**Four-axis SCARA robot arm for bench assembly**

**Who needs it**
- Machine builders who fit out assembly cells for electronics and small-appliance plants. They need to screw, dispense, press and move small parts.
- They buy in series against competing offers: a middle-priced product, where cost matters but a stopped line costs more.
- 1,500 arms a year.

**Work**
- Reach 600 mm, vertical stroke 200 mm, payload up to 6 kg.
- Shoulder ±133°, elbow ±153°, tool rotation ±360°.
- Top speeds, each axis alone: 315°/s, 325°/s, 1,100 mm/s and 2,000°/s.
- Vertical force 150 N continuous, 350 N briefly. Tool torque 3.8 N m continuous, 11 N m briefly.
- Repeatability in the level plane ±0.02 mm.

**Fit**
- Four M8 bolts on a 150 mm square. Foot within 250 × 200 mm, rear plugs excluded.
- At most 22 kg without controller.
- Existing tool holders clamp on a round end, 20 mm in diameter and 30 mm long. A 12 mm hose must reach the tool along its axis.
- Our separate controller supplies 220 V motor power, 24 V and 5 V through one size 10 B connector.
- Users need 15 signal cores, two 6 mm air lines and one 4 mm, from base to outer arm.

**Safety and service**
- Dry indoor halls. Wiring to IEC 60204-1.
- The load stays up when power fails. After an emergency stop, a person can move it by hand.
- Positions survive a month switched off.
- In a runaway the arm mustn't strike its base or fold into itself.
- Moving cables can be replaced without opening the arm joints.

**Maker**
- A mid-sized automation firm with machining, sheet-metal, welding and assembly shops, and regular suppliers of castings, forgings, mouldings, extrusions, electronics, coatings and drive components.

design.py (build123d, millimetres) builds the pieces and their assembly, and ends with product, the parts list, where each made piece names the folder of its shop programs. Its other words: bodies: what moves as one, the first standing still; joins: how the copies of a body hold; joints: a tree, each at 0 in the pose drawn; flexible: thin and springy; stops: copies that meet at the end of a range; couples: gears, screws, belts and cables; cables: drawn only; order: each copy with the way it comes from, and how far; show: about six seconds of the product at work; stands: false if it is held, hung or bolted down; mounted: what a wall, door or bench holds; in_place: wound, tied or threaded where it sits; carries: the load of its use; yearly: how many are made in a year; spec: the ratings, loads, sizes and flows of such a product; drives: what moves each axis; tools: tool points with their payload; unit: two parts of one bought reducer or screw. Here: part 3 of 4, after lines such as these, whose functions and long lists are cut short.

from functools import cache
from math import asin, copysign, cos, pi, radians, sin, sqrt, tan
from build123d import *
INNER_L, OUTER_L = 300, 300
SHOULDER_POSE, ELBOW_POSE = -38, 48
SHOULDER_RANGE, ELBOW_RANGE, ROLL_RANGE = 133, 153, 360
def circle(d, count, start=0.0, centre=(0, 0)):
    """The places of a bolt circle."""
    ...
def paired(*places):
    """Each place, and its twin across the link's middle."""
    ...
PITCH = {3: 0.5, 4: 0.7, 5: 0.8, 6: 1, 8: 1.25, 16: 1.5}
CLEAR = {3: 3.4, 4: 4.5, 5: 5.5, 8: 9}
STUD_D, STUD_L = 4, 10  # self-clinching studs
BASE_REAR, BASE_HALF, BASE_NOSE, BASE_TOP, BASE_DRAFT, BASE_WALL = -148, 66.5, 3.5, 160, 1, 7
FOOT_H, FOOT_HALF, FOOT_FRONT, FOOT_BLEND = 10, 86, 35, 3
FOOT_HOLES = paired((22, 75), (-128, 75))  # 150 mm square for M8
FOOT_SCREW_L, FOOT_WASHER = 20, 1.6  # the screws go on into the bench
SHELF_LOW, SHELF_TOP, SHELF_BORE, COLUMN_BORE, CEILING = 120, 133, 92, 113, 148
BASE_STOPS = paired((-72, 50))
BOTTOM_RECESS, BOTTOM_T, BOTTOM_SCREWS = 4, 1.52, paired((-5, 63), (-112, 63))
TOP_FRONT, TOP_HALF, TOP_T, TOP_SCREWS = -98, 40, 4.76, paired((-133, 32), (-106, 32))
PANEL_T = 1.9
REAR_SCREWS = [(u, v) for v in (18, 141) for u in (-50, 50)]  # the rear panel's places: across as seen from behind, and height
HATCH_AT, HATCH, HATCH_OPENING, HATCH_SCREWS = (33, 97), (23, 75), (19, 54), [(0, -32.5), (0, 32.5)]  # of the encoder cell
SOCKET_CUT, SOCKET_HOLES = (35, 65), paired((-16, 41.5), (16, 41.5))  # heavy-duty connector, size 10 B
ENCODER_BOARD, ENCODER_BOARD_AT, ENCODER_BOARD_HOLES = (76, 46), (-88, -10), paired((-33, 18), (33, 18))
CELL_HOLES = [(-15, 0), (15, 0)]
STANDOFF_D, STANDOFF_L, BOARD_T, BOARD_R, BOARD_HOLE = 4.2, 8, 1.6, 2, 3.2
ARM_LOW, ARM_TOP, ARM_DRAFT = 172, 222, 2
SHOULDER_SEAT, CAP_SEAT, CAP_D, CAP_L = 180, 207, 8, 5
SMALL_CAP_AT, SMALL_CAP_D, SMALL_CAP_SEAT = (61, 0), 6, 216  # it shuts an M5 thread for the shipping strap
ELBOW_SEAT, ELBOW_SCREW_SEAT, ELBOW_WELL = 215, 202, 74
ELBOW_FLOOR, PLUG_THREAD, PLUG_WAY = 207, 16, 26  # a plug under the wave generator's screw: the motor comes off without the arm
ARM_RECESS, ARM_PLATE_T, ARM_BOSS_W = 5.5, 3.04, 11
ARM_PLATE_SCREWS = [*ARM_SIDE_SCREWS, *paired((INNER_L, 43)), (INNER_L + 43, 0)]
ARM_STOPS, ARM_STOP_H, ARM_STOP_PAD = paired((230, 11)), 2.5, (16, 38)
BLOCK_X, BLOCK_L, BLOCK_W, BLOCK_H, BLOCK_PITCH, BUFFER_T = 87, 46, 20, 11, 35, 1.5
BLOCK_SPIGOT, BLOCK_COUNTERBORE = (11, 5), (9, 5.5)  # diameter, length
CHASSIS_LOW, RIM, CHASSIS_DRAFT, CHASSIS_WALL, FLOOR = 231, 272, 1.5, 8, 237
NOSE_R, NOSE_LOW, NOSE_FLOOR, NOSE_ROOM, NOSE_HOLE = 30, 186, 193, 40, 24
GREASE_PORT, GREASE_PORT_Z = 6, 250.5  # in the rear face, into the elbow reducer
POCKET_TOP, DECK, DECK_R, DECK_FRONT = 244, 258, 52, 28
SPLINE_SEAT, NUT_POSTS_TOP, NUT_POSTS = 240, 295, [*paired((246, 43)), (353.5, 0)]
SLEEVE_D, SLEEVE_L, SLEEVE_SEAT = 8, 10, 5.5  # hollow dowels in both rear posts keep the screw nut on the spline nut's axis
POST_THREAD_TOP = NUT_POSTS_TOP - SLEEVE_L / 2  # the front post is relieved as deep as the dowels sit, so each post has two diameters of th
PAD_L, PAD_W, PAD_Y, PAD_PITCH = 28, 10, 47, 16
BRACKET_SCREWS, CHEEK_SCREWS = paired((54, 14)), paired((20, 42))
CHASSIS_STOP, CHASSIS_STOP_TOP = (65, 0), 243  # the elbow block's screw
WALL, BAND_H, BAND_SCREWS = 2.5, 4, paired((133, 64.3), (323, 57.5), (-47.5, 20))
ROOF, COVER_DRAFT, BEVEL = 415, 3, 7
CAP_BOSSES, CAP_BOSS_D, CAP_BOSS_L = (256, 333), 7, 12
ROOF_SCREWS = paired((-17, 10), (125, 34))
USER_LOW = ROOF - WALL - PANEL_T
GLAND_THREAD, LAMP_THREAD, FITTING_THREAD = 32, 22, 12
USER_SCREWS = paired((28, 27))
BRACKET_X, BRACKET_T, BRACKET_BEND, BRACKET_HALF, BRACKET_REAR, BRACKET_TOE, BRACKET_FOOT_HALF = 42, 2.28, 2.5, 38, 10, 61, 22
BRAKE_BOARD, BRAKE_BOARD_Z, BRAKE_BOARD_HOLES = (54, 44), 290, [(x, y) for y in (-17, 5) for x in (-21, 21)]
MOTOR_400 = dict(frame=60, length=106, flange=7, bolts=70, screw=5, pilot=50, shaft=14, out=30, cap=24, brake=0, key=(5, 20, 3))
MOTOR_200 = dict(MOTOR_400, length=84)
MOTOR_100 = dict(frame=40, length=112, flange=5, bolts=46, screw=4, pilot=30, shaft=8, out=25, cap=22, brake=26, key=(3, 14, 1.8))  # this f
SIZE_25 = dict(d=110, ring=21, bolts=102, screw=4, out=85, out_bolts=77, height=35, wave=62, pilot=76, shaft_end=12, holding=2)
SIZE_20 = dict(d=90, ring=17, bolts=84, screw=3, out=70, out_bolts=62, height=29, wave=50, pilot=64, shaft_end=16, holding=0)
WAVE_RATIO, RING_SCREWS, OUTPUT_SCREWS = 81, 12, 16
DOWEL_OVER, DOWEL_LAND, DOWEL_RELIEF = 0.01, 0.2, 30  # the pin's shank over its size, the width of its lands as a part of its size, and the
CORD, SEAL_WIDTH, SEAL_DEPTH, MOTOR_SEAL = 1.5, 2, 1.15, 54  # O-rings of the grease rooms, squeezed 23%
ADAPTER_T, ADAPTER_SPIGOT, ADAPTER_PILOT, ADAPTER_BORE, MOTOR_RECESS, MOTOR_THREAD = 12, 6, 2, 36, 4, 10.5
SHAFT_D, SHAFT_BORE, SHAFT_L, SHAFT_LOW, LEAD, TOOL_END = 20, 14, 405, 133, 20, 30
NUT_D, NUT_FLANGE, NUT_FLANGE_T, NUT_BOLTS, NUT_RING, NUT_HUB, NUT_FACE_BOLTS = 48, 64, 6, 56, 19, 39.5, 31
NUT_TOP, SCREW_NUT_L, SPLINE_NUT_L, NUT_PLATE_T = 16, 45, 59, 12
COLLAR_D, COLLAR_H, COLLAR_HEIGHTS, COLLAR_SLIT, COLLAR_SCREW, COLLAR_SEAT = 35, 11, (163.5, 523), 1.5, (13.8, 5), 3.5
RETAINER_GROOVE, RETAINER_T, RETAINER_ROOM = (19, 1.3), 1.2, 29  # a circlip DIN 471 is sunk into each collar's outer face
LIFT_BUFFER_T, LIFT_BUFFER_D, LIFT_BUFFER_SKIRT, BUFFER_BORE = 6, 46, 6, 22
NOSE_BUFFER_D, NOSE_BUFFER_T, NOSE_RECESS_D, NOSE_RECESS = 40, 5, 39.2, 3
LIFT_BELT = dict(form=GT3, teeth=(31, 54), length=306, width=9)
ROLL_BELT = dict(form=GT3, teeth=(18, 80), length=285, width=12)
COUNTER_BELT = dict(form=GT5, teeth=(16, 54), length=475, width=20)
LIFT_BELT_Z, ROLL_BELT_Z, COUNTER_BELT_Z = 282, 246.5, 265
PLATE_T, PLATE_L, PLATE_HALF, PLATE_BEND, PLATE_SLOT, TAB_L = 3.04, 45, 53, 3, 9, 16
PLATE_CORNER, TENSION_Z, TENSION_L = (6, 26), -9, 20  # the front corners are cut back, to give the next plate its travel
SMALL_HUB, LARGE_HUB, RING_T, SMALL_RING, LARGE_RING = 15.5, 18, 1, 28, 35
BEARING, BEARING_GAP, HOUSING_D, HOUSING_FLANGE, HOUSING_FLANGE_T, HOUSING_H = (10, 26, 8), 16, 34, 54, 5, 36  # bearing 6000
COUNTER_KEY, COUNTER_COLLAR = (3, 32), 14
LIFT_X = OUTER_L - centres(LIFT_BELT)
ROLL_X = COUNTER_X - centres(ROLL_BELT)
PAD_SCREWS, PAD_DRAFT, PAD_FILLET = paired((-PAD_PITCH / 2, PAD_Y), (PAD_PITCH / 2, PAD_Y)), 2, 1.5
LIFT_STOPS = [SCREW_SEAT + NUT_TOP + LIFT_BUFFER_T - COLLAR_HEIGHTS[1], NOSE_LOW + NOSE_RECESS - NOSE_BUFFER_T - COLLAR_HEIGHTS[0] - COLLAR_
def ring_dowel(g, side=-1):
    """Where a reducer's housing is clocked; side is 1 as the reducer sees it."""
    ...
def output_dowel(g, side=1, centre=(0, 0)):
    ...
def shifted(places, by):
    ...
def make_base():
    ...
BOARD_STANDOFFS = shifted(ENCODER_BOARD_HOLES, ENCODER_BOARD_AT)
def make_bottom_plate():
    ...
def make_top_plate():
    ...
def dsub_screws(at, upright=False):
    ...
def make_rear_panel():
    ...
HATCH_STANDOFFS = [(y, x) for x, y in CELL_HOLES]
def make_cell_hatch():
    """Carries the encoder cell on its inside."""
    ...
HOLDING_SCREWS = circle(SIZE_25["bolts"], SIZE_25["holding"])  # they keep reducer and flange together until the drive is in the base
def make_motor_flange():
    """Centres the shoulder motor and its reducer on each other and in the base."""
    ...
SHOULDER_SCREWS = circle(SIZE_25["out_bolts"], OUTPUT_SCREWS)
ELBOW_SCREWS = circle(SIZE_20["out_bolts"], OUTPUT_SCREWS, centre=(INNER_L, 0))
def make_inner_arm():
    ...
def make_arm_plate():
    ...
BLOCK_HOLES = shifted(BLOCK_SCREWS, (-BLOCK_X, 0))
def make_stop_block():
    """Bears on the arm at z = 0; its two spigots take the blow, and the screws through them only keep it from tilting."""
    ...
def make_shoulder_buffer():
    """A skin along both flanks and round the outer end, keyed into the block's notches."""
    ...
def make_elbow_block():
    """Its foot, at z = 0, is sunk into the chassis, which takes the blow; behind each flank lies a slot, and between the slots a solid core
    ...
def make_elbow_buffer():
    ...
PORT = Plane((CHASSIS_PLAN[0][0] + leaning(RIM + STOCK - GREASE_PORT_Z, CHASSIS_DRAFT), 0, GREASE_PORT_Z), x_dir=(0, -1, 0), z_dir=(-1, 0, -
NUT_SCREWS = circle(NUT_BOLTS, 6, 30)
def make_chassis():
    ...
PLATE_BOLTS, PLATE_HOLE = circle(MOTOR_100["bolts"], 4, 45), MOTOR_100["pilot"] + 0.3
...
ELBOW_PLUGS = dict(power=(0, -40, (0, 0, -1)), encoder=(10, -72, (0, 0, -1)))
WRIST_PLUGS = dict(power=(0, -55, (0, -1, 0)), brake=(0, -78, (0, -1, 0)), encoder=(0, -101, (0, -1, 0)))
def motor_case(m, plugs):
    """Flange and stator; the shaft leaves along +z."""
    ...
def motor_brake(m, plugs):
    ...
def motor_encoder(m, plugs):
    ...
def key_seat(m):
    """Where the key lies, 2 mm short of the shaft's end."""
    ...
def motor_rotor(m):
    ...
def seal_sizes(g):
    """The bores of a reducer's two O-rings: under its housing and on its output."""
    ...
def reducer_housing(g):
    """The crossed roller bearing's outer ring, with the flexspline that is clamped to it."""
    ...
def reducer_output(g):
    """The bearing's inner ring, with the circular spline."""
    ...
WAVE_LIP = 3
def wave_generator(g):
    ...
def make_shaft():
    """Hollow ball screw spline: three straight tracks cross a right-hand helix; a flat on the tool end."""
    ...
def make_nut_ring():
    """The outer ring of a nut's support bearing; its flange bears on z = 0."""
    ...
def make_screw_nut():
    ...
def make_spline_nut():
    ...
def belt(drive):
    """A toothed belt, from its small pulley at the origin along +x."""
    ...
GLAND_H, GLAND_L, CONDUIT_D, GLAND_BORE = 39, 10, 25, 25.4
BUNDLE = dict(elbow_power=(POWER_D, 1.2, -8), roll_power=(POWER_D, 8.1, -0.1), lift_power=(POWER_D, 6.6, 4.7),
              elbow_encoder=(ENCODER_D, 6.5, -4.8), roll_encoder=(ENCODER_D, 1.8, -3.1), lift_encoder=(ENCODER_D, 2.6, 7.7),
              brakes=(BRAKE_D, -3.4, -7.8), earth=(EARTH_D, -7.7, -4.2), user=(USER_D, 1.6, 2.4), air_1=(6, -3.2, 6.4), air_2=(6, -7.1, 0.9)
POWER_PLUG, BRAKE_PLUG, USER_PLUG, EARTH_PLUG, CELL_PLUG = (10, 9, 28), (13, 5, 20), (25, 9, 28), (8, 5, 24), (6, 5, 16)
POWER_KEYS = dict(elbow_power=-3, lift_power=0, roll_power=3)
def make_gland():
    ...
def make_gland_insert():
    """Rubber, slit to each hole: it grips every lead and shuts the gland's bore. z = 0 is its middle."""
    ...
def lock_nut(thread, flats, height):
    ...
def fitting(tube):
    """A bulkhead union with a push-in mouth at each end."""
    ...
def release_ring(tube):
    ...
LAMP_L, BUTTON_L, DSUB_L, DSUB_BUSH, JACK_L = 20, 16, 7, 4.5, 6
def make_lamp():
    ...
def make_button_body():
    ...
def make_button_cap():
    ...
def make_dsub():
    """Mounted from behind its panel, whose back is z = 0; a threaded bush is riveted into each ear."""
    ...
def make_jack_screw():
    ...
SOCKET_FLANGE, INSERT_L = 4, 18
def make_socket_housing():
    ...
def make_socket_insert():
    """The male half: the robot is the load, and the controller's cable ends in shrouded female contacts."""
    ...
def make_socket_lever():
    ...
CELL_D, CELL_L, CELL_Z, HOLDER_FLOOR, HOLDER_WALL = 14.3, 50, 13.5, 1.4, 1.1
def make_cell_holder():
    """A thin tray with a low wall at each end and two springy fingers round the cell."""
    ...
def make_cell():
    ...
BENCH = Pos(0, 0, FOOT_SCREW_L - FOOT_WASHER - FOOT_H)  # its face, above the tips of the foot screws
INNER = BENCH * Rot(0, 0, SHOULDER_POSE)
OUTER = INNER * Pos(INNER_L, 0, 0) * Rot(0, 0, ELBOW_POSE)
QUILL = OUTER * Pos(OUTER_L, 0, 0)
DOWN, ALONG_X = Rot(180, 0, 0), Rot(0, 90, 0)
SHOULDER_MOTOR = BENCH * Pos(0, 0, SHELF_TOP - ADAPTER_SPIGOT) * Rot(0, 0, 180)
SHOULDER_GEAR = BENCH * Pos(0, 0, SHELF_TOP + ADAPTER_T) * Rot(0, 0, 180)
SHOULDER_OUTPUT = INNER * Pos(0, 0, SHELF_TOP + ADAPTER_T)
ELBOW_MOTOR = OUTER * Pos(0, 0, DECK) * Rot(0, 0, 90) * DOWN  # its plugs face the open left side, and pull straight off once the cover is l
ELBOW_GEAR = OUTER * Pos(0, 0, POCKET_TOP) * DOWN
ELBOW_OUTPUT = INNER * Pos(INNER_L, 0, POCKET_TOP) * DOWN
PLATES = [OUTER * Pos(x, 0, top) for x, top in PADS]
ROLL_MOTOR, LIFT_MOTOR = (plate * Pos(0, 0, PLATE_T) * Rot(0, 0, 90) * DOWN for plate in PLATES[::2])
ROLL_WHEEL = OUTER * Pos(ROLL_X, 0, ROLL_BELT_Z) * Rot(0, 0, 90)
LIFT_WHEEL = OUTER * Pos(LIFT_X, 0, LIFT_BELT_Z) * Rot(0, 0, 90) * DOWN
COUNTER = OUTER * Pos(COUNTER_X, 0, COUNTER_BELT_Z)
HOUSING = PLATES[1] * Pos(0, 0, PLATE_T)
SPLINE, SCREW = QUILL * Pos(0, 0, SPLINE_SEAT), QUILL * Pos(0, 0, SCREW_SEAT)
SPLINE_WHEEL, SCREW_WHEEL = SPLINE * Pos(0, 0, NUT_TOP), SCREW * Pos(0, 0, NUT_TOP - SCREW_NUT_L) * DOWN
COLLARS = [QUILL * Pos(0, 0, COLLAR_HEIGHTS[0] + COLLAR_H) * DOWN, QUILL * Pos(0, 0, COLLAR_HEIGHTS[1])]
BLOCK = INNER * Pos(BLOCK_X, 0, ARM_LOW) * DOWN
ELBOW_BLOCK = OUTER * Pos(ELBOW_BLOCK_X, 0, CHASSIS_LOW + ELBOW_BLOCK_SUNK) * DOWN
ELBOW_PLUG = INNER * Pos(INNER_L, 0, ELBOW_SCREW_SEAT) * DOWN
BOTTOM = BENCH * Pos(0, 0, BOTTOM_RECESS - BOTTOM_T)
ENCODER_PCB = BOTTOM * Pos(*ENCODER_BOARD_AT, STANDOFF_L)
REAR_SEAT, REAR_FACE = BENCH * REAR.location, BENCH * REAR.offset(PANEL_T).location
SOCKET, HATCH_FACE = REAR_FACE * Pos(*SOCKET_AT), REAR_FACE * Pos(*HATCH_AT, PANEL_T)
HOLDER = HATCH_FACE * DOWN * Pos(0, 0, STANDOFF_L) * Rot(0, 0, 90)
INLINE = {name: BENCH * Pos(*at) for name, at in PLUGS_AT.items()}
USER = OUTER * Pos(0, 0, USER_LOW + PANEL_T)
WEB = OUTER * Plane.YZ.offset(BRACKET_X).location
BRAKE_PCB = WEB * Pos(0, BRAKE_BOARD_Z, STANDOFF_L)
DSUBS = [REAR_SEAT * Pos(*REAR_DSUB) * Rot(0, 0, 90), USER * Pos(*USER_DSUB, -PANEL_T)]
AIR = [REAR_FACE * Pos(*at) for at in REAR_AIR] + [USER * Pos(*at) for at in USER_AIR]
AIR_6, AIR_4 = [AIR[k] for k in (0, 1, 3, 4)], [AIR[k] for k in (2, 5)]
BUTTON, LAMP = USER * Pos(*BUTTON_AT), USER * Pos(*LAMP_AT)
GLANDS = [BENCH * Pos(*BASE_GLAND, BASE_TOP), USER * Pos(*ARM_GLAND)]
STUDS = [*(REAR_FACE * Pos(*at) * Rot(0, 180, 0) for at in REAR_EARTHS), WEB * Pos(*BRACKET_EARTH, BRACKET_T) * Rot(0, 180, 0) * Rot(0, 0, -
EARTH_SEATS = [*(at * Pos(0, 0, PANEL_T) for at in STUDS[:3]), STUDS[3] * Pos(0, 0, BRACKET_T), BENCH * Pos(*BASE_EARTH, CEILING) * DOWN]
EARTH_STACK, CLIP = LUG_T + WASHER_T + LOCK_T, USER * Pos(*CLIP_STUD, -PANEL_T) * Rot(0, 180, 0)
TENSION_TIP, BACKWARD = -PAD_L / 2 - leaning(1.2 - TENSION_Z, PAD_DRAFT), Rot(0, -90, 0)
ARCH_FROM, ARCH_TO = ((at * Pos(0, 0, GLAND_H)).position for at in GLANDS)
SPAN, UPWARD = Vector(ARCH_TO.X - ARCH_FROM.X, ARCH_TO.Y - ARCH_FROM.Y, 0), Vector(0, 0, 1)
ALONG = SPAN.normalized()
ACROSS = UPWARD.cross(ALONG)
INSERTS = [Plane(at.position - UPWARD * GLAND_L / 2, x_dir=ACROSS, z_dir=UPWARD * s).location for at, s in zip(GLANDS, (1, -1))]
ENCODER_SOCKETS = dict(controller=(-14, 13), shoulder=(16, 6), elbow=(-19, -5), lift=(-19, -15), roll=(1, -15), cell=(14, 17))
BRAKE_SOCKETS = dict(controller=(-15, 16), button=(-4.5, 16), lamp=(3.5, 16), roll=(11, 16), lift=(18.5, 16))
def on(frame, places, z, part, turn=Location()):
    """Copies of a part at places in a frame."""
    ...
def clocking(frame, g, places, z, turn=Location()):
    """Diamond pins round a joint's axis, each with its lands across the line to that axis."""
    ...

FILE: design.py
def seated_screw(pulley, length):
    """A pulley's set screw, with its tip on the shaft."""
    return Pos(-pulley["shaft"] / 2 - length, 0, pulley["half"] + SET_SCREW_OUT) * BACKWARD * set_screw(pulley["screw"], length)


if __name__ == "__main__":
    motor_plate, gland, lever, dsub, jack = make_motor_plate(), make_gland(), make_socket_lever(), make_dsub(), make_jack_screw()
    collar, nut_ring, small_ring, large_ring, roll_ring = make_stop_collar(), make_nut_ring(), make_small_guide_ring(), make_large_guide_ring(), make_roll_guide_ring()
    standoff, motor_key, washer_4, washer_5, end_washer = ring(STANDOFF_D, 3, STANDOFF_L), key(*MOTOR_400["key"][:2]), ring(9, 4.3, 0.8), ring(10, 5.3, 1), ring(12, 4.3, 1)
    wrist = [motor_case(MOTOR_100, WRIST_PLUGS), motor_brake(MOTOR_100, WRIST_PLUGS), motor_encoder(MOTOR_100, WRIST_PLUGS), motor_rotor(MOTOR_100)]
    fitting_6, fitting_4, release_6, release_4, fitting_nut = fitting(6), fitting(4), release_ring(6), release_ring(4), lock_nut(FITTING_THREAD, 14, 4)
    inner_race, outer_race, tapping = ring(15.1, BEARING[0], BEARING[2]), ring(BEARING[1], 15.7, BEARING[2]), make_tapping_screw()
    insert, stud, tension_screw, pulley_key, motor_seal = make_gland_insert(), make_stud(), make_tension_screw(), key(*MOTOR_100["key"][:2]), o_ring(MOTOR_SEAL)
    earth_nut, tension_nut = hex_nut(4, 7, 3.2), hex_nut(4, 7, 2)
    lug, lock_washer, retainer, sleeve = make_earth_lug(), ring(7.6, 4.1, LOCK_T), make_retainer(), ring(SLEEVE_D + DOWEL_OVER, CLEAR[5], SLEEVE_L)
    races, gears = (0, BEARING[2] + BEARING_GAP), ((SHOULDER_GEAR, SIZE_25), (ELBOW_GEAR, SIZE_20))
    assembly = Compound(children=[
        BENCH * make_base(),  # Base-1
        *on(BENCH, FOOT_HOLES, FOOT_H, ring(16, 8.4, FOOT_WASHER)),  # Foot washer
        *on(BENCH, FOOT_HOLES, FOOT_H + FOOT_WASHER, cap_screw(8, FOOT_SCREW_L)),  # Foot screw
        *on(BENCH, BASE_STOPS, BASE_TOP, cap_screw(8, 20)),  # Shoulder stop screw
        BOTTOM * make_bottom_plate(),  # Bottom plate-1
        *on(BOTTOM, BOTTOM_SCREWS, 0, button_screw(3, 6), DOWN),  # Bottom screw
        *on(BOTTOM, BOARD_STANDOFFS, 0, standoff),  # Standoff
        ENCODER_PCB * make_encoder_board(),  # Encoder board-1
        *on(ENCODER_PCB, ENCODER_BOARD_HOLES, BOARD_T, button_screw(3, 6)),  # Board screw
        HATCH_FACE * Pos(0, 0, -PANEL_T) * make_cell_hatch(),  # Cell hatch-1
        *on(HATCH_FACE, HATCH_SCREWS, 0, button_screw(3, 6)),  # Hatch screw
        *on(HATCH_FACE, HATCH_SCREWS, -2 * PANEL_T, clinch_nut(3), DOWN),  # Hatch nut
        *on(HATCH_FACE, HATCH_STANDOFFS, 0, standoff, DOWN),  # Standoff
        HOLDER * make_cell_holder(),  # Cell holder-1
        *on(HOLDER, CELL_HOLES, HOLDER_FLOOR, button_screw(3, 6)),  # Holder screw
        HOLDER * Pos(-CELL_L / 2, 0, CELL_Z) * ALONG_X * make_cell(),  # Encoder cell-1
        BENCH * Pos(0, 0, BASE_TOP - TOP_T) * make_top_plate(),  # Top plate-1
        *on(BENCH, TOP_SCREWS, BASE_TOP, sunk_screw(3, 10)),  # Top plate screw
        *[at * gland for at in GLANDS],  # Conduit gland
        *[at * insert for at in INSERTS],  # Gland insert
        REAR_SEAT * make_rear_panel(),  # Rear panel-1
        *on(REAR_FACE, REAR_SCREWS, 0, button_screw(4, 8)),  # Rear panel screw
        SOCKET * make_socket_housing(),  # Socket housing-1
        SOCKET * make_socket_insert(),  # Socket insert-1
        *[SOCKET * Rot(0, 0, a) * lever for a in (0, 180)],  # Socket lever
        *on(SOCKET, SOCKET_HOLES, SOCKET_FLANGE, cap_screw(4, 8)),  # Socket screw
        *on(SOCKET, SOCKET_HOLES, -PANEL_T, clinch_nut(4), DOWN),  # Socket nut
        *[at * dsub for at in DSUBS],  # User socket
        *[copy for at in DSUBS for copy in on(at, dsub_screws((0, 0)), PANEL_T, jack)],  # Jack screw
        *[at * fitting_6 for at in AIR_6],  # Air fitting 6
        *[at * release_6 for at in AIR_6],  # Release ring 6
        *[at * fitting_4 for at in AIR_4],  # Air fitting 4
        *[at * release_4 for at in AIR_4],  # Release ring 4
        *[at * Pos(0, 0, -PANEL_T) * fitting_nut for at in (*AIR, BUTTON)],  # Fitting nut
        *[at * stud for at in STUDS],  # Earth stud
        *[at * lug for at in EARTH_SEATS],  # Earth lug
        *[at * Pos(0, 0, LUG_T) * washer_4 for at in EARTH_SEATS],  # Earth washer
        *[at * Pos(0, 0, LUG_T + WASHER_T) * lock_washer for at in EARTH_SEATS],  # Lock washer
        *[at * Pos(0, 0, EARTH_STACK) * earth_nut for at in EARTH_SEATS[:4]],  # Earth nut
        EARTH_SEATS[4] * Pos(0, 0, EARTH_STACK) * cap_screw(4, 8),  # Earth screw-1
        INLINE["brakes"] * inline_plug(*BRAKE_PLUG),  # Harness plug-1
        INLINE["elbow_power"] * inline_plug(*POWER_PLUG, POWER_KEYS["elbow_power"]),  # Elbow power plug-1
        INLINE["lift_power"] * inline_plug(*POWER_PLUG, POWER_KEYS["lift_power"]),  # Lift power plug-1
        INLINE["roll_power"] * inline_plug(*POWER_PLUG, POWER_KEYS["roll_power"]),  # Roll power plug-1
        INLINE["earth"] * inline_plug(*EARTH_PLUG),  # Earth plug-1
        INLINE["user"] * inline_plug(*USER_PLUG),  # User line plug-1
        INLINE["cell"] * inline_plug(*CELL_PLUG),  # Cell plug-1
        # shoulder drive
        BENCH * Pos(0, 0, SHELF_TOP) * make_motor_flange(),  # Motor flange-1
        SHOULDER_MOTOR * motor_case(MOTOR_400, SHOULDER_PLUGS),  # Shoulder stator-1
        SHOULDER_MOTOR * motor_encoder(MOTOR_400, SHOULDER_PLUGS),  # Shoulder encoder-1
        SHOULDER_MOTOR * motor_rotor(MOTOR_400),  # Shoulder rotor-1
        *[copy for at in (SHOULDER_MOTOR, ELBOW_MOTOR) for copy in on(at, circle(MOTOR_400["bolts"], 4, 45), -MOTOR_400["flange"], cap_screw(5, 16), DOWN)],  # Motor screw
        *[at * key_seat(MOTOR_400) * motor_key for at in (SHOULDER_MOTOR, ELBOW_MOTOR)],  # Motor key
        *[at * Pos(0, 0, SEAL_DEPTH / 2) * motor_seal for at in (SHOULDER_MOTOR, ELBOW_MOTOR)],  # Motor seal
        SHOULDER_GEAR * reducer_housing(SIZE_25),  # Shoulder flexspline-1
        SHOULDER_GEAR * wave_generator(SIZE_25),  # Shoulder wave generator-1
        SHOULDER_OUTPUT * reducer_output(SIZE_25),  # Shoulder circular spline-1
        *[at * Pos(0, 0, g["shaft_end"] + WAVE_LIP) * washer_5 for at, g in gears],  # Wave washer
        *[at * Pos(0, 0, g["shaft_end"] + WAVE_LIP + 1) * cap_screw(5, 12) for at, g in gears],  # Wave screw
        SHOULDER_GEAR * Pos(0, 0, SEAL_DEPTH / 2) * o_ring(seal_sizes(SIZE_25)[0]),  # Shoulder housing seal-1
        SHOULDER_OUTPUT * Pos(0, 0, SIZE_25["height"] - SEAL_DEPTH / 2) * o_ring(seal_sizes(SIZE_25)[1]),  # Shoulder output seal-1
        *on(SHOULDER_GEAR, circle(SIZE_25["bolts"], RING_SCREWS, 15), SIZE_25["ring"], cap_screw(4, 45)),  # Shoulder ring screw
        *on(SHOULDER_GEAR, HOLDING_SCREWS, SIZE_25["ring"], cap_screw(4, 30)),  # Holding screw
        *clocking(BENCH, SIZE_25, ring_dowel(SIZE_25), SHELF_TOP + ADAPTER_T),  # Flange dowel
        *clocking(BENCH, SIZE_25, ring_dowel(SIZE_25), SHELF_TOP, DOWN),  # Flange dowel
        # inner arm
        INNER * make_inner_arm(),  # Inner arm-1
        *on(INNER, SHOULDER_SCREWS, CAP_SEAT, cap_screw(4, 35)),  # Shoulder screw
        *on(INNER, SHOULDER_SCREWS, ARM_TOP, hole_plug(CAP_D)),  # Screw cap
        INNER * Pos(*SMALL_CAP_AT, ARM_TOP) * hole_plug(SMALL_CAP_D),  # Thread cap-1
        *on(INNER, ELBOW_SCREWS, ELBOW_SCREW_SEAT, cap_screw(3, 20), DOWN),  # Elbow screw
        *on(INNER, ARM_STOPS, ARM_TOP + ARM_STOP_H, low_screw(8, 16)),  # Elbow stop screw
        *clocking(INNER, SIZE_25, output_dowel(SIZE_25), SHOULDER_SEAT, DOWN),  # Shoulder dowel
        *clocking(INNER * Pos(INNER_L, 0, 0), SIZE_20, output_dowel(SIZE_20, -1), ELBOW_SEAT),  # Elbow dowel
        ELBOW_PLUG * ring(20, PLUG_THREAD + 0.2, 1.5),  # Plug seal-1
        ELBOW_PLUG * Pos(0, 0, 1.5) * make_screw_plug(),  # Elbow plug-1

        INNER * Pos(0, 0, ARM_LOW + ARM_RECESS - ARM_PLATE_T) * make_arm_plate(),  # Arm plate-1
        *on(INNER, ARM_PLATE_SCREWS, ARM_LOW + ARM_RECESS - ARM_PLATE_T, button_screw(4, 12), DOWN),  # Arm plate screw
        BLOCK * make_stop_block(),  # Stop block-1
        BLOCK * make_shoulder_buffer(),  # Shoulder buffer-1
        *on(BLOCK, BLOCK_HOLES, BLOCK_H - BLOCK_COUNTERBORE[1], cap_screw(5, 20)),  # Stop block screw
        # elbow drive
        OUTER * make_chassis(),  # Chassis-1
        ELBOW_BLOCK * make_elbow_block(),  # Elbow block-1
        ELBOW_BLOCK * make_elbow_buffer(),  # Elbow buffer-1
        *on(OUTER, [CHASSIS_STOP], CHASSIS_STOP_TOP, cap_screw(5, 16)),  # Elbow block screw
        *clocking(OUTER, SIZE_20, ring_dowel(SIZE_20), POCKET_TOP, DOWN),  # Elbow dowel
        OUTER * PORT.location * ring(12, 6.4, 1.6),  # Port washer-1
        OUTER * PORT.location * Pos(0, 0, 1.6) * button_screw(GREASE_PORT, 8),  # Port screw-1
        ELBOW_MOTOR * motor_case(MOTOR_200, ELBOW_PLUGS),  # Elbow stator-1
        ELBOW_MOTOR * motor_encoder(MOTOR_200, ELBOW_PLUGS),  # Elbow encoder-1
        ELBOW_MOTOR * motor_rotor(MOTOR_200),  # Elbow rotor-1
        ELBOW_GEAR * reducer_housing(SIZE_20),  # Elbow flexspline-1
        ELBOW_GEAR * Rot(0, 0, -90) * wave_generator(SIZE_20),  # Elbow wave generator-1
        ELBOW_OUTPUT * reducer_output(SIZE_20),  # Elbow circular spline-1
        ELBOW_GEAR * Pos(0, 0, SEAL_DEPTH / 2) * o_ring(seal_sizes(SIZE_20)[0]),  # Elbow housing seal-1
        ELBOW_OUTPUT * Pos(0, 0, SIZE_20["height"] - SEAL_DEPTH / 2) * o_ring(seal_sizes(SIZE_20)[1]),  # Elbow output seal-1
        *on(ELBOW_GEAR, circle(SIZE_20["bolts"], RING_SCREWS, 15), SIZE_20["ring"], cap_screw(3, 25)),  # Elbow ring screw
        # roll and lift drives
        *[at * motor_plate for at in PLATES],  # Motor plate
        *[copy for at in PLATES for copy in on(at, PAD_SCREWS, PLATE_T, washer_4)],  # Plate washer
        *[copy for at in PLATES for copy in on(at, PAD_SCREWS, PLATE_T + 0.8, cap_screw(4, 12))],  # Plate screw
        *[copy for at in PLATES for copy in on(at, paired((TENSION_TIP - TENSION_L, PAD_Y)), TENSION_Z, tension_screw, BACKWARD)],  # Tension screw
        *[copy for at in PLATES for copy in on(at, paired((TAB_X - PLATE_T, PAD_Y)), TENSION_Z, tension_nut, BACKWARD)],  # Tension nut
        *[copy for at in PLATES for copy in on(at, PLATE_BOLTS, 0, clinch_nut(4), DOWN)],  # Plate nut
        ROLL_MOTOR * wrist[0],  # Roll stator-1
        ROLL_MOTOR * wrist[1],  # Roll brake-1
        ROLL_MOTOR * wrist[2],  # Roll encoder-1
        ROLL_MOTOR * wrist[3],  # Roll rotor-1
        LIFT_MOTOR * wrist[0],  # Lift stator-1
        LIFT_MOTOR * wrist[1],  # Lift brake-1
        LIFT_MOTOR * wrist[2],  # Lift encoder-1
        LIFT_MOTOR * wrist[3],  # Lift rotor-1
        *[copy for at in (ROLL_MOTOR, LIFT_MOTOR) for copy in on(at, PLATE_BOLTS, -MOTOR_100["flange"], cap_screw(4, 10), DOWN)],  # Small motor screw
        *[at * key_seat(MOTOR_100) * pulley_key for at in (ROLL_MOTOR, LIFT_MOTOR)],  # Pulley key
        ROLL_WHEEL * make_roll_pulley(),  # Roll pulley-1
        *[ROLL_WHEEL * Pos(0, 0, z) * roll_ring for z in (ROLL_HALF, -ROLL_HALF - RING_T)],  # Roll guide ring
        ROLL_WHEEL * seated_screw(ROLL_PULLEY, 4),  # Roll set screw-1
        LIFT_WHEEL * make_lift_pulley(),  # Lift pulley-1
        *[LIFT_WHEEL * Pos(0, 0, z) * large_ring for z in (LIFT_HALF, -LIFT_HALF - RING_T)],  # Large guide ring
        LIFT_WHEEL * seated_screw(LIFT_PULLEY, 5),  # Lift set screw-1
        HOUSING * make_bearing_housing(),  # Bearing housing-1
        *on(HOUSING, PLATE_BOLTS, HOUSING_FLANGE_T, cap_screw(4, 10)),  # Housing screw
        *[HOUSING * Pos(0, 0, z) * outer_race for z in races],  # Bearing outer ring
        *[HOUSING * Pos(0, 0, z) * inner_race for z in races],  # Bearing inner ring
        HOUSING * Pos(0, 0, BEARING[2]) * make_inner_spacer(),  # Inner spacer-1
        HOUSING * Pos(0, 0, BEARING[2]) * make_outer_spacer(),  # Outer spacer-1
        HOUSING * Pos(0, 0, CIRCLIP_Z + 0.02) * make_circlip(),  # Circlip-1
        COUNTER * make_countershaft(),  # Countershaft-1
        COUNTER * make_spline_pinion(),  # Spline pinion-1
        *[COUNTER * Pos(0, 0, z) * small_ring for z in (COUNTER_HALF, -COUNTER_HALF - RING_T)],  # Small guide ring
        COUNTER * Pos(BEARING[0] / 2 - COUNTER_KEY_DEPTH, 0, COUNTER_KEY_Z) * key(*COUNTER_KEY),  # Countershaft key-1
        COUNTER * Pos(0, 0, PINION_LOW) * make_counter_pulley(),  # Counter pulley-1
        *[at * end_washer for at in (HOUSING * Pos(0, 0, CIRCLIP_Z), COUNTER * Pos(0, 0, PINION_LOW - COUNTER_HUB_L) * DOWN)],  # End washer
        *[at * button_screw(4, 8) for at in (HOUSING * Pos(0, 0, CIRCLIP_Z + 1), COUNTER * Pos(0, 0, PINION_LOW - COUNTER_HUB_L - 1) * DOWN)],  # End screw
        OUTER * Pos(ROLL_X, 0, ROLL_BELT_Z) * belt(ROLL_BELT),  # Roll belt-1
        COUNTER * belt(COUNTER_BELT),  # Spline belt-1
        OUTER * Pos(LIFT_X, 0, LIFT_BELT_Z) * belt(LIFT_BELT),  # Lift belt-1
        # ball screw spline
        SPLINE * nut_ring,  # Spline nut ring-1
        SPLINE * make_spline_nut(),  # Spline nut-1
        *on(SPLINE, NUT_SCREWS, NUT_FLANGE_T, cap_screw(4, 12)),  # Spline ring screw
        SPLINE_WHEEL * make_spline_pulley(),  # Spline pulley-1
        *on(SPLINE_WHEEL, circle(NUT_FACE_BOLTS, SPLINE_PULLEY["screws"]), NUT_WEB, cap_screw(5, 12)),  # Spline pulley screw
        QUILL * Pos(0, 0, NUT_POSTS_TOP) * make_nut_plate(),  # Nut plate-1
        *on(OUTER, NUT_POSTS[:2], POST_THREAD_TOP, sleeve),  # Dowel sleeve
        *on(SCREW, NUT_PLATE_HOLES, 0, cap_screw(5, 25)),  # Nut plate screw
        SCREW * nut_ring,  # Screw nut ring-1
        SCREW * make_screw_nut(),  # Screw nut-1
        *on(SCREW, NUT_SCREWS, NUT_FLANGE_T, cap_screw(4, 16)),  # Screw ring screw
        SCREW_WHEEL * make_screw_pulley(),  # Screw pulley-1
        *on(SCREW_WHEEL, circle(NUT_FACE_BOLTS, SCREW_PULLEY["screws"]), NUT_WEB, cap_screw(5, 12)),  # Screw pulley screw
        QUILL * Pos(0, 0, SHAFT_LOW) * make_shaft(),  # Shaft-1
        *[at * collar for at in COLLARS],  # Stop collar
        *[at * Pos(COLLAR_SCREW[0], COLLAR_SEAT, COLLAR_SCREW[1]) * Rot(-90, 0, 0) * cap_screw(4, 12) for at in COLLARS],  # Collar screw
        *[at * Pos(0, 0, COLLAR_H - RETAINER_T) * retainer for at in COLLARS],  # Collar circlip
        SCREW * Pos(0, 0, NUT_TOP) * make_lift_buffer(),  # Lift buffer-1
        QUILL * Pos(0, 0, NOSE_LOW + NOSE_RECESS - NOSE_BUFFER_T) * ring(NOSE_BUFFER_D, BUFFER_BORE, NOSE_BUFFER_T),  # Nose buffer-1
        # harness bracket, user panel and cover
        OUTER * make_harness_bracket(),  # Harness bracket-1
        *on(OUTER, BRACKET_SCREWS + CHEEK_SCREWS, DECK + BRACKET_T, cap_screw(4, 10)),  # Bracket screw
        WEB * make_edge_guard(),  # Edge guard-1
        *on(WEB, shifted(BRAKE_BOARD_HOLES, (0, BRAKE_BOARD_Z)), 0, standoff),  # Standoff
        BRAKE_PCB * make_brake_board(),  # Brake board-1
        *on(BRAKE_PCB, BRAKE_BOARD_HOLES, BOARD_T, button_screw(3, 6)),  # Board screw
        OUTER * Pos(0, 0, USER_LOW) * make_user_panel(),  # User panel-1
        *on(USER, USER_SCREWS, 0, button_screw(3, 6)),  # User panel screw
        *on(USER, USER_SCREWS, -PANEL_T - BRACKET_T, clinch_nut(3), DOWN),  # Bracket nut
        *on(USER, ROOF_SCREWS, -PANEL_T, clinch_nut(3), DOWN),  # Roof nut
        GLANDS[1] * Pos(0, 0, -PANEL_T) * lock_nut(GLAND_THREAD, 36, 4),  # Gland nut-1
        CLIP * Pos(0, 0, -PANEL_T) * stud,  # Clip stud-1
        CLIP * make_lead_clip(),  # Lead clip-1
        CLIP * Pos(0, 0, CLIP_T) * lock_washer,  # Lock washer-6
        CLIP * Pos(0, 0, CLIP_T + LOCK_T) * earth_nut,  # Clip nut-1
        LAMP * make_lamp(),  # Lamp-1
        LAMP * Pos(0, 0, -PANEL_T) * lock_nut(LAMP_THREAD, 28, 7),  # Lamp nut-1
        BUTTON * make_button_body(),  # Brake button-1
        BUTTON * make_button_cap(),  # Brake button cap-1
        OUTER * make_cover(),  # Cover-1
        OUTER * make_cap(),  # Tower cap-1
        *[OUTER * Pos(x, 0, cap_seat(x) - 2) * DOWN * tapping for x in CAP_BOSSES],  # Tower cap screw
        *on(OUTER, ROOF_SCREWS, ROOF, button_screw(3, 6)),  # Roof screw
        OUTER * make_band(),  # Band-1
        *on(OUTER, BAND_SCREWS, RIM + BAND_H, button_screw(3, 10)),  # Band screw
    ])


# ---------------------------------------------------------------- the product

def spot(frame, *place):
    return [round(v, 3) for v in (frame * Pos(*place)).position]


def way(frame, *direction):
    return [round(v, 4) for v in (Vector(spot(frame, *direction)) - frame.position).normalized()]


def copies(name, first, last=None):
    return [f"{name}-{k}" for k in (range(first, last + 1) if last else range(1, first + 1))]


def ones(*names):
    return [f"{name}-1" for name in names]


def made(name, material, finish):
    return {name: {"folder": name.lower().replace(" ", "_"), "material": material, "finish": finish}}


def thread(d, z0, z1, places=((0, 0),), male=False, pitch=None):
    return [{"male": male, "d": d, "pitch": pitch or PITCH[d], "from": [x, y, z0], "to": [x, y, z1]} for x, y in places]


def unit(name, **parts):
    """The parts of one bought unit: finish, material, grams and threads of each."""
    return {part.replace("_", " "): {"bought": name, "finish": p[0], "material": p[1], "grams": p[2], **({"threads": p[3]} if len(p) > 3 else {})} for part, p in parts.items()}


def servo(axis, name, m, stator, rotor):
    parts = {f"{axis}_stator": ("black paint", "steel", stator), f"{axis}_encoder": ("black plastic", "PBT", 60 if m["brake"] else 90),
             f"{axis}_rotor": ("steel", "steel", rotor, *([] if m["brake"] else [thread(5, m["out"], m["out"] - 12)]))}
    return unit(name, **parts, **({f"{axis}_brake": ("dark grey paint", "steel", 220)} if m["brake"] else {}))


def reducer(axis, size, g, housing, output, wave):
    return unit(f"strain wave reducer size {size}, 80:1, with crossed roller bearing", **{
        f"{axis}_flexspline": ("steel", "steel", housing), f"{axis}_wave_generator": ("steel", "steel", wave),
        f"{axis}_circular_spline": ("steel", "steel", output, thread(g["screw"], g["height"], g["height"] - 10, circle(g["out_bolts"], OUTPUT_SCREWS)))})


def joined(how, hosts):
    return [[copy, host, how] for host, held in hosts.items() for copy in held]


def put(names, direction=(0, 0, 1), travel=60):
    return {"put": [names] if isinstance(names, str) else names, "from": list(direction), "travel": travel}


def hinge(name, base, moves, at, limit=None, pose=0):
    return {"name": name, "type": "hinge", "on": base, "moves": moves, "at": at, "axis": [0, 0, 1], **({"range": [-limit - pose, limit - pose]} if limit else {})}


ARCH = [("base", ARCH_FROM, UPWARD), ("base", ARCH_FROM + UPWARD * 190 - ALONG * 17, UPWARD), ("inner arm", ARCH_FROM + SPAN * 0.46 + UPWARD * 459, ALONG), ("outer arm", ARCH_TO, -UPWARD)]


def arch(across=0.0, outward=0.0, through=0.0):
    """The way through the conduit, at a place in its bundle."""
    ends = [("base", ARCH_FROM - UPWARD * through, UPWARD), ("outer arm", ARCH_TO - UPWARD * through, -UPWARD)] if through else []
    return [[body, [round(v, 2) for v in at + ACROSS * across + ahead.cross(ACROSS) * outward], [round(v, 4) for v in ahead]] for body, at, ahead in ends[:1] + ARCH + ends[1:]]


def in_base(place, direction):
    return ["base", spot(BENCH, *place), way(BENCH, *direction)]


def in_arm(place, direction):
    return ["outer arm", spot(OUTER, *place), way(OUTER, *direction)]


def leaving(body, frame, place, direction):
    return [body, spot(frame, *place), way(frame, *direction)]


def entering(body, frame, place, direction):
    return leaving(body, frame, place, [-v for v in direction])


def at_plug(body, frame, m, plugs, name):
    return entering(body, frame, plug_end(m, *plugs[name]), plugs[name][2])


def from_socket(u, v):
    return leaving("base", SOCKET, (u, v, -INSERT_L), (0, 0, -1))


def encoder_socket(name, end=leaving, pin=0):
    x, y = ENCODER_SOCKETS[name]
    return end("base", ENCODER_PCB, (x + pin, y, BOARD_T), (0, 0, 1))


def brake_socket(name, end=leaving, pin=0):
    x, y = BRAKE_SOCKETS[name]
    return end("outer arm", BRAKE_PCB, (x + pin, y + 2, BOARD_T + 2.5), (0, 1, 0))


def lead(d, finish, *points):
    return {"d": d, "finish": finish, "through": [p for part in points for p in (part if isinstance(part[0], list) else [part])]}


def bundled(name, finish, below, above):
    """A lead that runs through the base, up the conduit and on through the outer arm."""
    d, *place = BUNDLE[name]
    return lead(d, finish, below, arch(*place, GLAND_H + GLAND_L + 1), above)


def earth_point(k, end=leaving):
    return end("outer arm" if k == 3 else "base", EARTH_SEATS[k], (LUG_R, 0, LUG_H), (0, 0, 1))


def plug_top(name, size=POWER_PLUG, pin=0):
    return leaving("base", INLINE[name], (0, pin, size[2] / 2), (0, 0, 1))


def plug_foot(name, size=POWER_PLUG):
    return entering("base", INLINE[name], (0, 0, -size[2] / 2), (0, 0, -1))


def in_clip(across, down):
    return leaving("outer arm", CLIP, (0, CLIP_LOOP[0] + across, CLIP_LOOP[1] + down), (-1, 0, 0))


def belt_name(drive):
    return f"timing belt {drive['length']}-{drive['form']['pitch']}GT-{drive['width']}"


def tensioners(*numbers):
    """Each tension screw gets its lock nut, and goes into its tab."""
    return [step for k in numbers for step in ({"group": f"tensioner {k}", "steps": [put(f"Tension screw-{k}"), put(f"Tension nut-{k}", AHEAD, 30)]}, put(f"@tensioner {k}", BACK, 40))]


FORWARD, BELOW = (1, 0, 0), (0, 0, -1)
POWER, SIGNAL, BRAKE, TUBE, EARTH = "orange rubber", "dark grey rubber", "red rubber", "#2a7fd4 plastic", "#9acd32 plastic"
ROLL_PLUG, LIFT_PLUG = (lambda name, at=at: at_plug("outer arm", at, MOTOR_100, WRIST_PLUGS, name) for at in (ROLL_MOTOR, LIFT_MOTOR))
SILVER, BLUE, ZINC, ALLOY = "#c9cbce paint", "#0b62b8 plastic", "zinc steel", "aluminium 6061-T6"
# Screws that clamp thin sheet stretch too little to stay tight. They are bought with a polyamide patch on the thread, which still locks after a plate has been off for service.
PATCH = "with thread lock patch DIN 267-28"
SCREWS = {
    "ISO4762 M8x20": ["Foot screw", "Shoulder stop screw"], "ISO4762 M5x25": ["Nut plate screw"], "ISO4762 M5x20": ["Stop block screw"],
    "ISO4762 M5x16": ["Motor screw", "Elbow block screw"], "ISO4762 M5x12": ["Wave screw", "Screw pulley screw", "Spline pulley screw"], "ISO4762 M4x45": ["Shoulder ring screw"], "ISO4762 M4x35": ["Shoulder screw"],
    "ISO4762 M4x30": ["Holding screw"], "ISO4762 M4x16": ["Screw ring screw"], "ISO4762 M4x12": ["Plate screw", "Spline ring screw", "Collar screw"],
    "ISO4762 M4x10": ["Housing screw", "Small motor screw"], "ISO4762 M4x8": ["Socket screw", "Earth screw"], "ISO4762 M3x25": ["Elbow ring screw"], "ISO4762 M3x20": ["Elbow screw"],
    "ISO7380 M6x8": ["Port screw"], "ISO7380 M4x8": ["End screw"], "ISO7380 M3x10": ["Band screw"],
    "ISO7380 M3x6": ["Board screw", "Holder screw", "Hatch screw", "User panel screw", "Roof screw"], "ISO10642 M3x10": ["Top plate screw"], f"ISO4017 M4x{TENSION_L}": ["Tension screw"],
    "ISO4026 M3x4": ["Roll set screw"], "ISO4026 M4x5": ["Lift set screw"], "TAPPING 2.9x9.5": ["Tower cap screw"], "ISO7089 M8": ["Foot washer"], "ISO7089 M5": ["Wave washer"],
    "ISO7089 M4": ["Plate washer", "Earth washer"], "NYLON M6": ["Port washer"], "ISO4035 M4": ["Tension nut"], "ISO4032 M4": ["Earth nut", "Clip nut"], "CLINCH M4": ["Plate nut", "Socket nut"],
    f"ISO7380 M4x12 {PATCH}": ["Arm plate screw"], f"ISO7380 M4x8 {PATCH}": ["Rear panel screw"], f"ISO7380 M3x6 {PATCH}": ["Bottom screw"], f"ISO4762 M4x10 {PATCH}": ["Bracket screw"],
    "CLINCH M3": ["Bracket nut", "Roof nut", "Hatch nut"], f"STUD M4x{STUD_L}": ["Earth stud", "Clip stud"], "STANDOFF M3x8": ["Standoff"], "BEARING 6000": ["Bearing outer ring", "Bearing inner ring"],
    f"ORING {MOTOR_SEAL}x{CORD}": ["Motor seal"],
    **{f"ORING {d:g}x{CORD}": [f"{axis} {side} seal"] for axis, g in (("Shoulder", SIZE_25), ("Elbow", SIZE_20)) for side, d in zip(("housing", "output"), seal_sizes(g))}}
BRIGHT = ("Foot screw", "Shoulder stop screw", "Roof screw", "Band screw", "Collar screw", "Top plate screw", "Rear panel screw", "Socket screw", "User panel screw", "Bottom screw", "Arm plate screw",
          "Hatch screw", "Port screw")
AHEAD, BACK, LEFT, RIGHT = way(OUTER, 1, 0, 0), way(OUTER, -1, 0, 0), way(OUTER, 0, 1, 0), way(OUTER, 0, -1, 0)
OUT_OF_PORT, EARTH_PARTS = way(OUTER * PORT.location, 0, 0, 1), ("Earth lug", "Earth washer", "Lock washer", "Earth nut")

product = {
    "name": "Four-axis SCARA robot, 600 mm reach, 6 kg",
    "yearly": 1500,
    "pieces": {
        **made("Base", "aluminium A356", SILVER), **made("Inner arm", "aluminium A356", SILVER), **made("Chassis", "aluminium A356", SILVER),
        **made("Cover", "PC-ABS V0", "#f1f1f1 plastic"), **made("Tower cap", "PC-ABS V0", BLUE), **made("Band", "PC-ABS V0", BLUE),
        **made("Bottom plate", "steel DC01", ZINC), **made("Rear panel", "steel DC01", SILVER), **made("User panel", "steel DC01", "#e6e6e6 paint"),
        **made("Harness bracket", "steel DC01", ZINC), **made("Motor plate", "steel DC01", ZINC), **made("Top plate", ALLOY, SILVER), **made("Arm plate", "aluminium 5052-H32", "aluminium"),
        **made("Motor flange", ALLOY, "aluminium"), **made("Nut plate", ALLOY, "aluminium"), **made("Bearing housing", ALLOY, "aluminium"),
        **made("Inner spacer", ALLOY, "aluminium"), **made("Outer spacer", ALLOY, "aluminium"),
        **made("Screw pulley", ALLOY, "aluminium"), **made("Spline pulley", ALLOY, "aluminium"), **made("Counter pulley", ALLOY, "aluminium"), **made("Lift pulley", ALLOY, "aluminium"),
        **made("Small guide ring", ALLOY, "aluminium"), **made("Large guide ring", ALLOY, "aluminium"), **made("Roll guide ring", ALLOY, "aluminium"),
        **made("Roll pulley", ALLOY, "aluminium"), **made("Spline pinion", ALLOY, "aluminium"), **made("Cell hatch", "steel DC01", SILVER),
        **made("Countershaft", "steel C45", "blackened steel"), **made("Stop block", "mild steel S235", "blackened steel"), **made("Elbow block", "mild steel S235", "blackened steel"),
        **made("Shoulder buffer", "TPU", "black rubber"), **made("Elbow buffer", "TPU", "black rubber"), **made("Lift buffer", "TPU", "black rubber"),
        **made("Stop collar", "free-cutting steel 11SMnPb30", "nickel"), **made("Encoder board", "FR4", "green plastic"), **made("Brake board", "FR4", "green plastic"),
        **{name: {"bought": size, **({"finish": ZINC} if name in BRIGHT else {})} for size, names in SCREWS.items() for name in names},
        **servo("Shoulder", "AC servo motor 220 V 400 W, 1.27 N m, 60 mm frame, oil seal, absolute encoder", MOTOR_400, 880, 230),
        **servo("Elbow", "AC servo motor 220 V 200 W, 0.64 N m, 60 mm frame, oil seal, absolute encoder", MOTOR_200, 600, 160),
        **servo("Lift", "AC servo motor 220 V 100 W, 0.32 N m, 6000 rpm, 40 mm frame, 24 V 7 W brake, absolute encoder (lift)", MOTOR_100, 340, 80),
        **servo("Roll", "AC servo motor 220 V 100 W, 0.32 N m, 6000 rpm, 40 mm frame, 24 V 7 W brake, absolute encoder (roll)", MOTOR_100, 340, 80),
        **reducer("Shoulder", 25, SIZE_25, 660, 520, 220), **reducer("Elbow", 20, SIZE_20, 370, 300, 130),
        **unit("ball screw spline 20 x 20, hollow, with rotary screw nut", Shaft=("chrome", "steel", 475), Screw_nut_ring=("steel", "steel", 160),
               Screw_nut=("steel", "steel", 300, thread(5, NUT_TOP - SCREW_NUT_L, NUT_TOP - SCREW_NUT_L + 10, circle(NUT_FACE_BOLTS, SCREW_PULLEY["screws"])))),
        **unit("rotary ball spline nut 20", Spline_nut_ring=("steel", "steel", 160), Spline_nut=("steel", "steel", 340, thread(5, NUT_TOP, NUT_TOP - 10, circle(NUT_FACE_BOLTS, SPLINE_PULLEY["screws"])))),
        **unit(belt_name(ROLL_BELT), Roll_belt=("black rubber", "rubber", 9)), **unit(belt_name(COUNTER_BELT), Spline_belt=("black rubber", "rubber", 38)),
        **unit(belt_name(LIFT_BELT), Lift_belt=("black rubber", "rubber", 7)),
        **unit("parallel key DIN 6885 A 5x5x20", Motor_key=("steel", "steel", 3.7)), **unit("parallel key DIN 6885 A 3x3x14", Pulley_key=("steel", "steel", 0.9)),
        **unit("parallel key DIN 6885 A 3x3x32", Countershaft_key=("steel", "steel", 2.2)),
        **unit("low head socket screw DIN 7984 M8 x 16, 10.9", Elbow_stop_screw=(ZINC, "steel", 10, thread(8, 0, -16, male=True))),
        **unit("screw plug DIN 908 M16 x 1.5", Elbow_plug=(ZINC, "steel", 23, thread(PLUG_THREAD, 0, -12, male=True))),
        **unit("sealing ring DIN 7603 A 16 x 20", Plug_seal=("copper", "copper", 1.5)),
        **unit("diamond locating pin 4 x 12, m6 shank, hardened and ground", Flange_dowel=("steel", "steel", 1), Shoulder_dowel=("steel", "steel", 1)),
        **unit("diamond locating pin 3 x 12, m6 shank, hardened and ground", Elbow_dowel=("steel", "steel", 0.5)),
        **unit("hollow dowel 8 m6 x 5.5 x 10, ground", Dowel_sleeve=("steel", "steel", 2)),
        **unit("urethane washer 40 x 22 x 5, 90 Shore A", Nose_buffer=("black rubber", "TPU", 5)),
        **unit("spring lock washer DIN 127 M4", Lock_washer=(ZINC, "spring steel", 0.2)),
        **unit("angled ring terminal M4, tinned", Earth_lug=("nickel", "copper", 1)),
        **unit("edge guard strip for 2.3 mm sheet", Edge_guard=("black rubber", "rubber EPDM", 3)),
        **unit("P-clip 9 mm", Lead_clip=("black plastic", "PA6", 0.8)),
        **unit("keyed in-line plug and socket, 4 contacts in one row, 2.5 mm pitch, 50 V 3 A", Harness_plug=("#f1f1f1 plastic", "PA6", 1.5)),
        **unit("in-line plug and socket, 4 contacts with leading earth, 600 V 5 A, key X", Elbow_power_plug=("black plastic", "PA6", 3)),
        **unit("in-line plug and socket, 4 contacts with leading earth, 600 V 5 A, key Y", Lift_power_plug=("black plastic", "PA6", 3)),
        **unit("in-line plug and socket, 4 contacts with leading earth, 600 V 5 A, key Z", Roll_power_plug=("black plastic", "PA6", 3)),
        **unit("latched in-line plug and socket for an earth lead, 1 contact, 20 A", Earth_plug=("#9acd32 plastic", "PA6", 2)),
        **unit("keyed in-line plug and socket, 16 contacts, 250 V 2 A", User_line_plug=("black plastic", "PA6", 8)),
        **unit("keyed in-line plug and socket, 2 contacts, 2 mm pitch", Cell_plug=("#f1f1f1 plastic", "PA6", 0.5)),
        "Collar circlip": {"bought": "circlip DIN 471 20 x 1.2", "finish": "steel", "material": "spring steel", "grams": 1.3, "flexible": True},
        **unit("large washer ISO 7093, 4.3 x 12 x 1", End_washer=(ZINC, "steel", 0.8)),
        "Circlip": {"bought": "circlip DIN 472 26 x 1.2", "finish": "blackened steel", "material": "spring steel", "grams": 1.5, "flexible": True},
        **unit("ribbed hole plug 8 mm", Screw_cap=("#aeb0b3 plastic", "LDPE", 0.2)), **unit("ribbed hole plug 6 mm", Thread_cap=("#aeb0b3 plastic", "LDPE", 0.1)),
        **unit("swivel conduit gland M32 x 1.5 for 25 mm, with multi-hole strain relief insert", Conduit_gland=("black plastic", "PA6", 40, thread(GLAND_THREAD, 0, -GLAND_L, male=True, pitch=1.5)),
               Gland_insert=("black rubber", "rubber NBR", 4)),
        **unit("gland lock nut M32 x 1.5", Gland_nut=("nickel", "brass", 11, thread(GLAND_THREAD, 0, -4, pitch=1.5))),
        **unit("heavy-duty connector size 10 B, 20 power and 24 signal pins, male, 250 V 10 A, two levers", Socket_housing=("#9a9da1 paint", "aluminium", 85),
               Socket_insert=("dark grey plastic", "PC", 110), Socket_lever=("#d4d6d8 paint", "steel", 30)),
        **unit("D-sub socket, 15 contacts, with M3 bushes", User_socket=("nickel", "steel", 10, thread(3, 0, -DSUB_BUSH, dsub_screws((0, 0))))),
        **unit("D-sub jack screw M3", Jack_screw=("nickel", "brass", 1, thread(3, 0, -JACK_L, male=True))),
        **unit("bulkhead push-in union 6 mm, 1 MPa", Air_fitting_6=("nickel", "brass", 16, thread(FITTING_THREAD, 0, -12, male=True, pitch=1)), Release_ring_6=("black plastic", "acetal", 0.3)),
        **unit("bulkhead push-in union 4 mm, 1 MPa", Air_fitting_4=("nickel", "brass", 18, thread(FITTING_THREAD, 0, -12, male=True, pitch=1)), Release_ring_4=(BLUE, "acetal", 0.2)),
        **unit("panel nut M12 x 1", Fitting_nut=("nickel", "brass", 2, thread(FITTING_THREAD, 0, -4, pitch=1))),
        **unit("dome lamp 22 mm, 24 V 0.5 W, with light-emitting diodes", Lamp=("#f06a10 plastic", "PC", 16, thread(LAMP_THREAD, 0, -10, male=True, pitch=1.5))),
        **unit("panel nut M22 x 1.5", Lamp_nut=("black plastic", "PA6", 2, thread(LAMP_THREAD, 0, -7, pitch=1.5))),
        **unit("push button 12 mm, 24 V 2 A", Brake_button=("black plastic", "PA6", 6, thread(FITTING_THREAD, 0, -9, male=True, pitch=1)), Brake_button_cap=("#dcdde0 plastic", "PC", 1)),
        "Cell holder": {"bought": "AA cell clip", "finish": "black plastic", "material": "PP", "grams": 6, "flexible": True},
        **unit("lithium cell ER14505, 3.6 V, primary, with leads and keyed plug", Encoder_cell=("#5b3fa0 plastic", "steel", 18)),
    },
    "bodies": {
        "base": ["Base-1"],
        "shoulder rotor": ones("Shoulder rotor", "Motor key", "Shoulder wave generator", "Wave washer", "Wave screw"),
        "inner arm": [*ones("Inner arm", "Shoulder circular spline", "Shoulder output seal", "Elbow circular spline", "Elbow output seal", "Arm plate", "Stop block",
                            "Shoulder buffer", "Thread cap", "Shoulder dowel", "Elbow dowel", "Plug seal", "Elbow plug"),
                      *copies("Shoulder screw", 16), *copies("Screw cap", 16), *copies("Elbow screw", 16), *copies("Elbow stop screw", 2), *copies("Arm plate screw", len(ARM_PLATE_SCREWS)), *copies("Stop block screw", 2)],

        "outer arm": [*ones("Chassis", "Elbow stator", "Elbow encoder", "Elbow flexspline", "Elbow housing seal", "Roll stator", "Roll brake", "Roll encoder", "Lift stator", "Lift brake", "Lift encoder",
                            "Bearing housing", "Outer spacer", "Circlip", "Roll belt", "Spline belt", "Lift belt", "Spline nut ring", "Screw nut ring", "Nut plate", "Harness bracket", "Brake board",
                            "User panel", "Gland nut", "Lamp", "Lamp nut", "Brake button", "Brake button cap", "Cover", "Tower cap", "Band",
                            "Elbow block", "Elbow buffer", "Elbow block screw", "Port washer", "Port screw", "Nose buffer", "Edge guard", "Clip stud", "Lead clip", "Clip nut"),
                      "Elbow dowel-2", "Earth lug-4", "Lock washer-4", "Lock washer-6", *copies("Dowel sleeve", 2),
                      "Motor seal-2", "Conduit gland-2", "Gland insert-2", "User socket-2", "Air fitting 4-2", "Release ring 4-2", "Earth stud-4", "Earth washer-4", "Earth nut-4",
                      *copies("Tension nut", 6), *copies("Plate nut", 12), *copies("Bracket nut", 2), *copies("Roof nut", 4),
                      *copies("Motor screw", 5, 8), *copies("Elbow ring screw", 12), *copies("Motor plate", 3), *copies("Plate washer", 12), *copies("Plate screw", 12), *copies("Tension screw", 6),
                      *copies("Small motor screw", 8), *copies("Housing screw", 4), *copies("Bearing outer ring", 2), *copies("Spline ring screw", 6), *copies("Screw ring screw", 6),
                      *copies("Nut plate screw", 3), *copies("Bracket screw", 4), *copies("Standoff", 7, 10), *copies("Board screw", 5, 8), *copies("User panel screw", 2), *copies("Jack screw", 3, 4),
                      *copies("Air fitting 6", 3, 4), *copies("Release ring 6", 3, 4), *copies("Fitting nut", 4, 7), *copies("Tower cap screw", 2), *copies("Roof screw", 4), *copies("Band screw", 6)],
        "elbow rotor": ["Elbow rotor-1", "Motor key-2", "Elbow wave generator-1", "Wave washer-2", "Wave screw-2"],
        "lift rotor": [*ones("Lift rotor", "Lift pulley", "Lift set screw"), "Pulley key-2", *copies("Large guide ring", 2)],
        "screw nut": [*ones("Screw nut", "Screw pulley", "Lift buffer"), *copies("Screw pulley screw", 4)],
        "roll rotor": [*ones("Roll rotor", "Roll pulley", "Roll set screw", "Pulley key"), *copies("Roll guide ring", 2)],
        "countershaft": [*ones("Countershaft", "Countershaft key", "Spline pinion", "Counter pulley", "Inner spacer"), *copies("Small guide ring", 2), *copies("Bearing inner ring", 2), *copies("End washer", 2), *copies("End screw", 2)],
        "spline nut": [*ones("Spline nut", "Spline pulley"), *copies("Spline pulley screw", 6)],
        "shaft": ["Shaft-1", *copies("Stop collar", 2), *copies("Collar screw", 2), *copies("Collar circlip", 2)],
    },
    "joins": [
        *joined("press", {
            "Inner arm-1": [*copies("Screw cap", 16), *ones("Thread cap", "Shoulder dowel", "Elbow dowel")], "Motor flange-1": copies("Flange dowel", 2),
            "Chassis-1": ["Elbow dowel-2", *copies("Dowel sleeve", 2), "Nose buffer-1"], "Screw nut-1": ["Lift buffer-1"],
            "Bottom plate-1": copies("Standoff", 4), "Cell hatch-1": copies("Standoff", 5, 6), "Rear panel-1": [*copies("Socket nut", 4), *copies("Hatch nut", 2), *copies("Earth stud", 3)],
            "User panel-1": [*copies("Roof nut", 4), "Clip stud-1"],
            "Harness bracket-1": [*copies("Standoff", 7, 10), *copies("Bracket nut", 2), "Earth stud-4"], **{f"Motor plate-{k}": copies("Plate nut", 4 * k - 3, 4 * k) for k in (1, 2, 3)},
            "Roll pulley-1": copies("Roll guide ring", 2), "Lift pulley-1": copies("Large guide ring", 2), "Spline pinion-1": copies("Small guide ring", 2), "Countershaft-1": copies("Bearing inner ring", 2)}),
        *joined("overmould", {"Stop block-1": ["Shoulder buffer-1"], "Elbow block-1": ["Elbow buffer-1"]}),
        *joined("glue", {  # thread locker, on the screws that turn with a shaft
            "Shoulder rotor-1": ["Wave screw-1"], "Elbow rotor-1": ["Wave screw-2"], "Roll pulley-1": ["Roll set screw-1"], "Lift pulley-1": ["Lift set screw-1"], "Countershaft-1": copies("End screw", 2),
            "Spline nut-1": copies("Spline pulley screw", 6), "Screw nut-1": copies("Screw pulley screw", 4), "Stop collar-1": ["Collar screw-1"], "Stop collar-2": ["Collar screw-2"]}),
        *joined("clamp", {"Shaft-1": copies("Stop collar", 2)}),
        *joined("snap", {"Cell holder-1": ["Encoder cell-1"], "Bearing housing-1": ["Circlip-1"], "Shaft-1": copies("Collar circlip", 2), "Harness bracket-1": ["Edge guard-1"]}),
    ],
    "joints": [
        hinge("shoulder", "base", "inner arm", spot(BENCH, 0, 0, ARM_LOW), SHOULDER_RANGE, SHOULDER_POSE),
        hinge("elbow", "inner arm", "outer arm", spot(OUTER, 0, 0, CHASSIS_LOW), ELBOW_RANGE, ELBOW_POSE),
        hinge("roll", "outer arm", "spline nut", spot(SPLINE, 0, 0, 0), ROLL_RANGE),
        {"name": "lift", "type": "slide", "on": "spline nut", "moves": "shaft", "at": spot(SPLINE, 0, 0, 0), "axis": [0, 0, 1], "range": LIFT_STOPS},
        hinge("shoulder rotor", "base", "shoulder rotor", spot(SHOULDER_MOTOR, 0, 0, 0)),
        hinge("elbow rotor", "outer arm", "elbow rotor", spot(ELBOW_MOTOR, 0, 0, 0)),
        hinge("screw nut", "outer arm", "screw nut", spot(SCREW, 0, 0, 0)),
        hinge("lift rotor", "outer arm", "lift rotor", spot(LIFT_MOTOR, 0, 0, 0)),
        hinge("countershaft", "outer arm", "countershaft", spot(HOUSING, 0, 0, 0)),
        hinge("roll rotor", "outer arm", "roll rotor", spot(ROLL_MOTOR, 0, 0, 0)),
    ],
    # A runaway at full speed with 6 kg brings 72 J to the shoulder's stop, rotor included. The flank takes that in 5 mm, with 19 kN at most on a 12.9 screw that shears at 27 kN,
    # and the arm stands at 137.5 degrees, short of the gland at 138.7. The elbow's flank takes its 23 J in 4 mm, and its slot shuts at 158.6 degrees, short of the arms meeting at 161.8.
    # Block, buffer and stop screw are then renewed.
    "stops": [{"joint": "lift", "at": LIFT_STOPS[0], "between": ["Stop collar-2", "Lift buffer-1"]}, {"joint": "lift", "at": LIFT_STOPS[1], "between": ["Stop collar-1", "Nose buffer-1"]}],
    "couples": [
        {"follows": "shoulder rotor", "drive": "shoulder", "ratio": WAVE_RATIO, "between": ["Shoulder wave generator-1", "Shoulder circular spline-1"], "unit": True},
        {"follows": "elbow rotor", "drive": "elbow", "ratio": -WAVE_RATIO, "between": ["Elbow wave generator-1", "Elbow circular spline-1"], "unit": True},
        {"follows": "screw nut", "drive": "lift", "ratio": -360 / LEAD, "between": ["Screw nut-1", "Shaft-1"], "unit": True},  # it also turns 1:1 with the roll, to keep the height
        {"follows": "lift rotor", "drive": "screw nut", "between": ["Lift pulley-1", "Screw pulley-1"], "belt": "Lift belt-1"},
        {"follows": "countershaft", "drive": "roll", "between": ["Spline pinion-1", "Spline pulley-1"], "belt": "Spline belt-1"},
        {"follows": "roll rotor", "drive": "countershaft", "between": ["Roll pulley-1", "Counter pulley-1"], "belt": "Roll belt-1"},
    ],
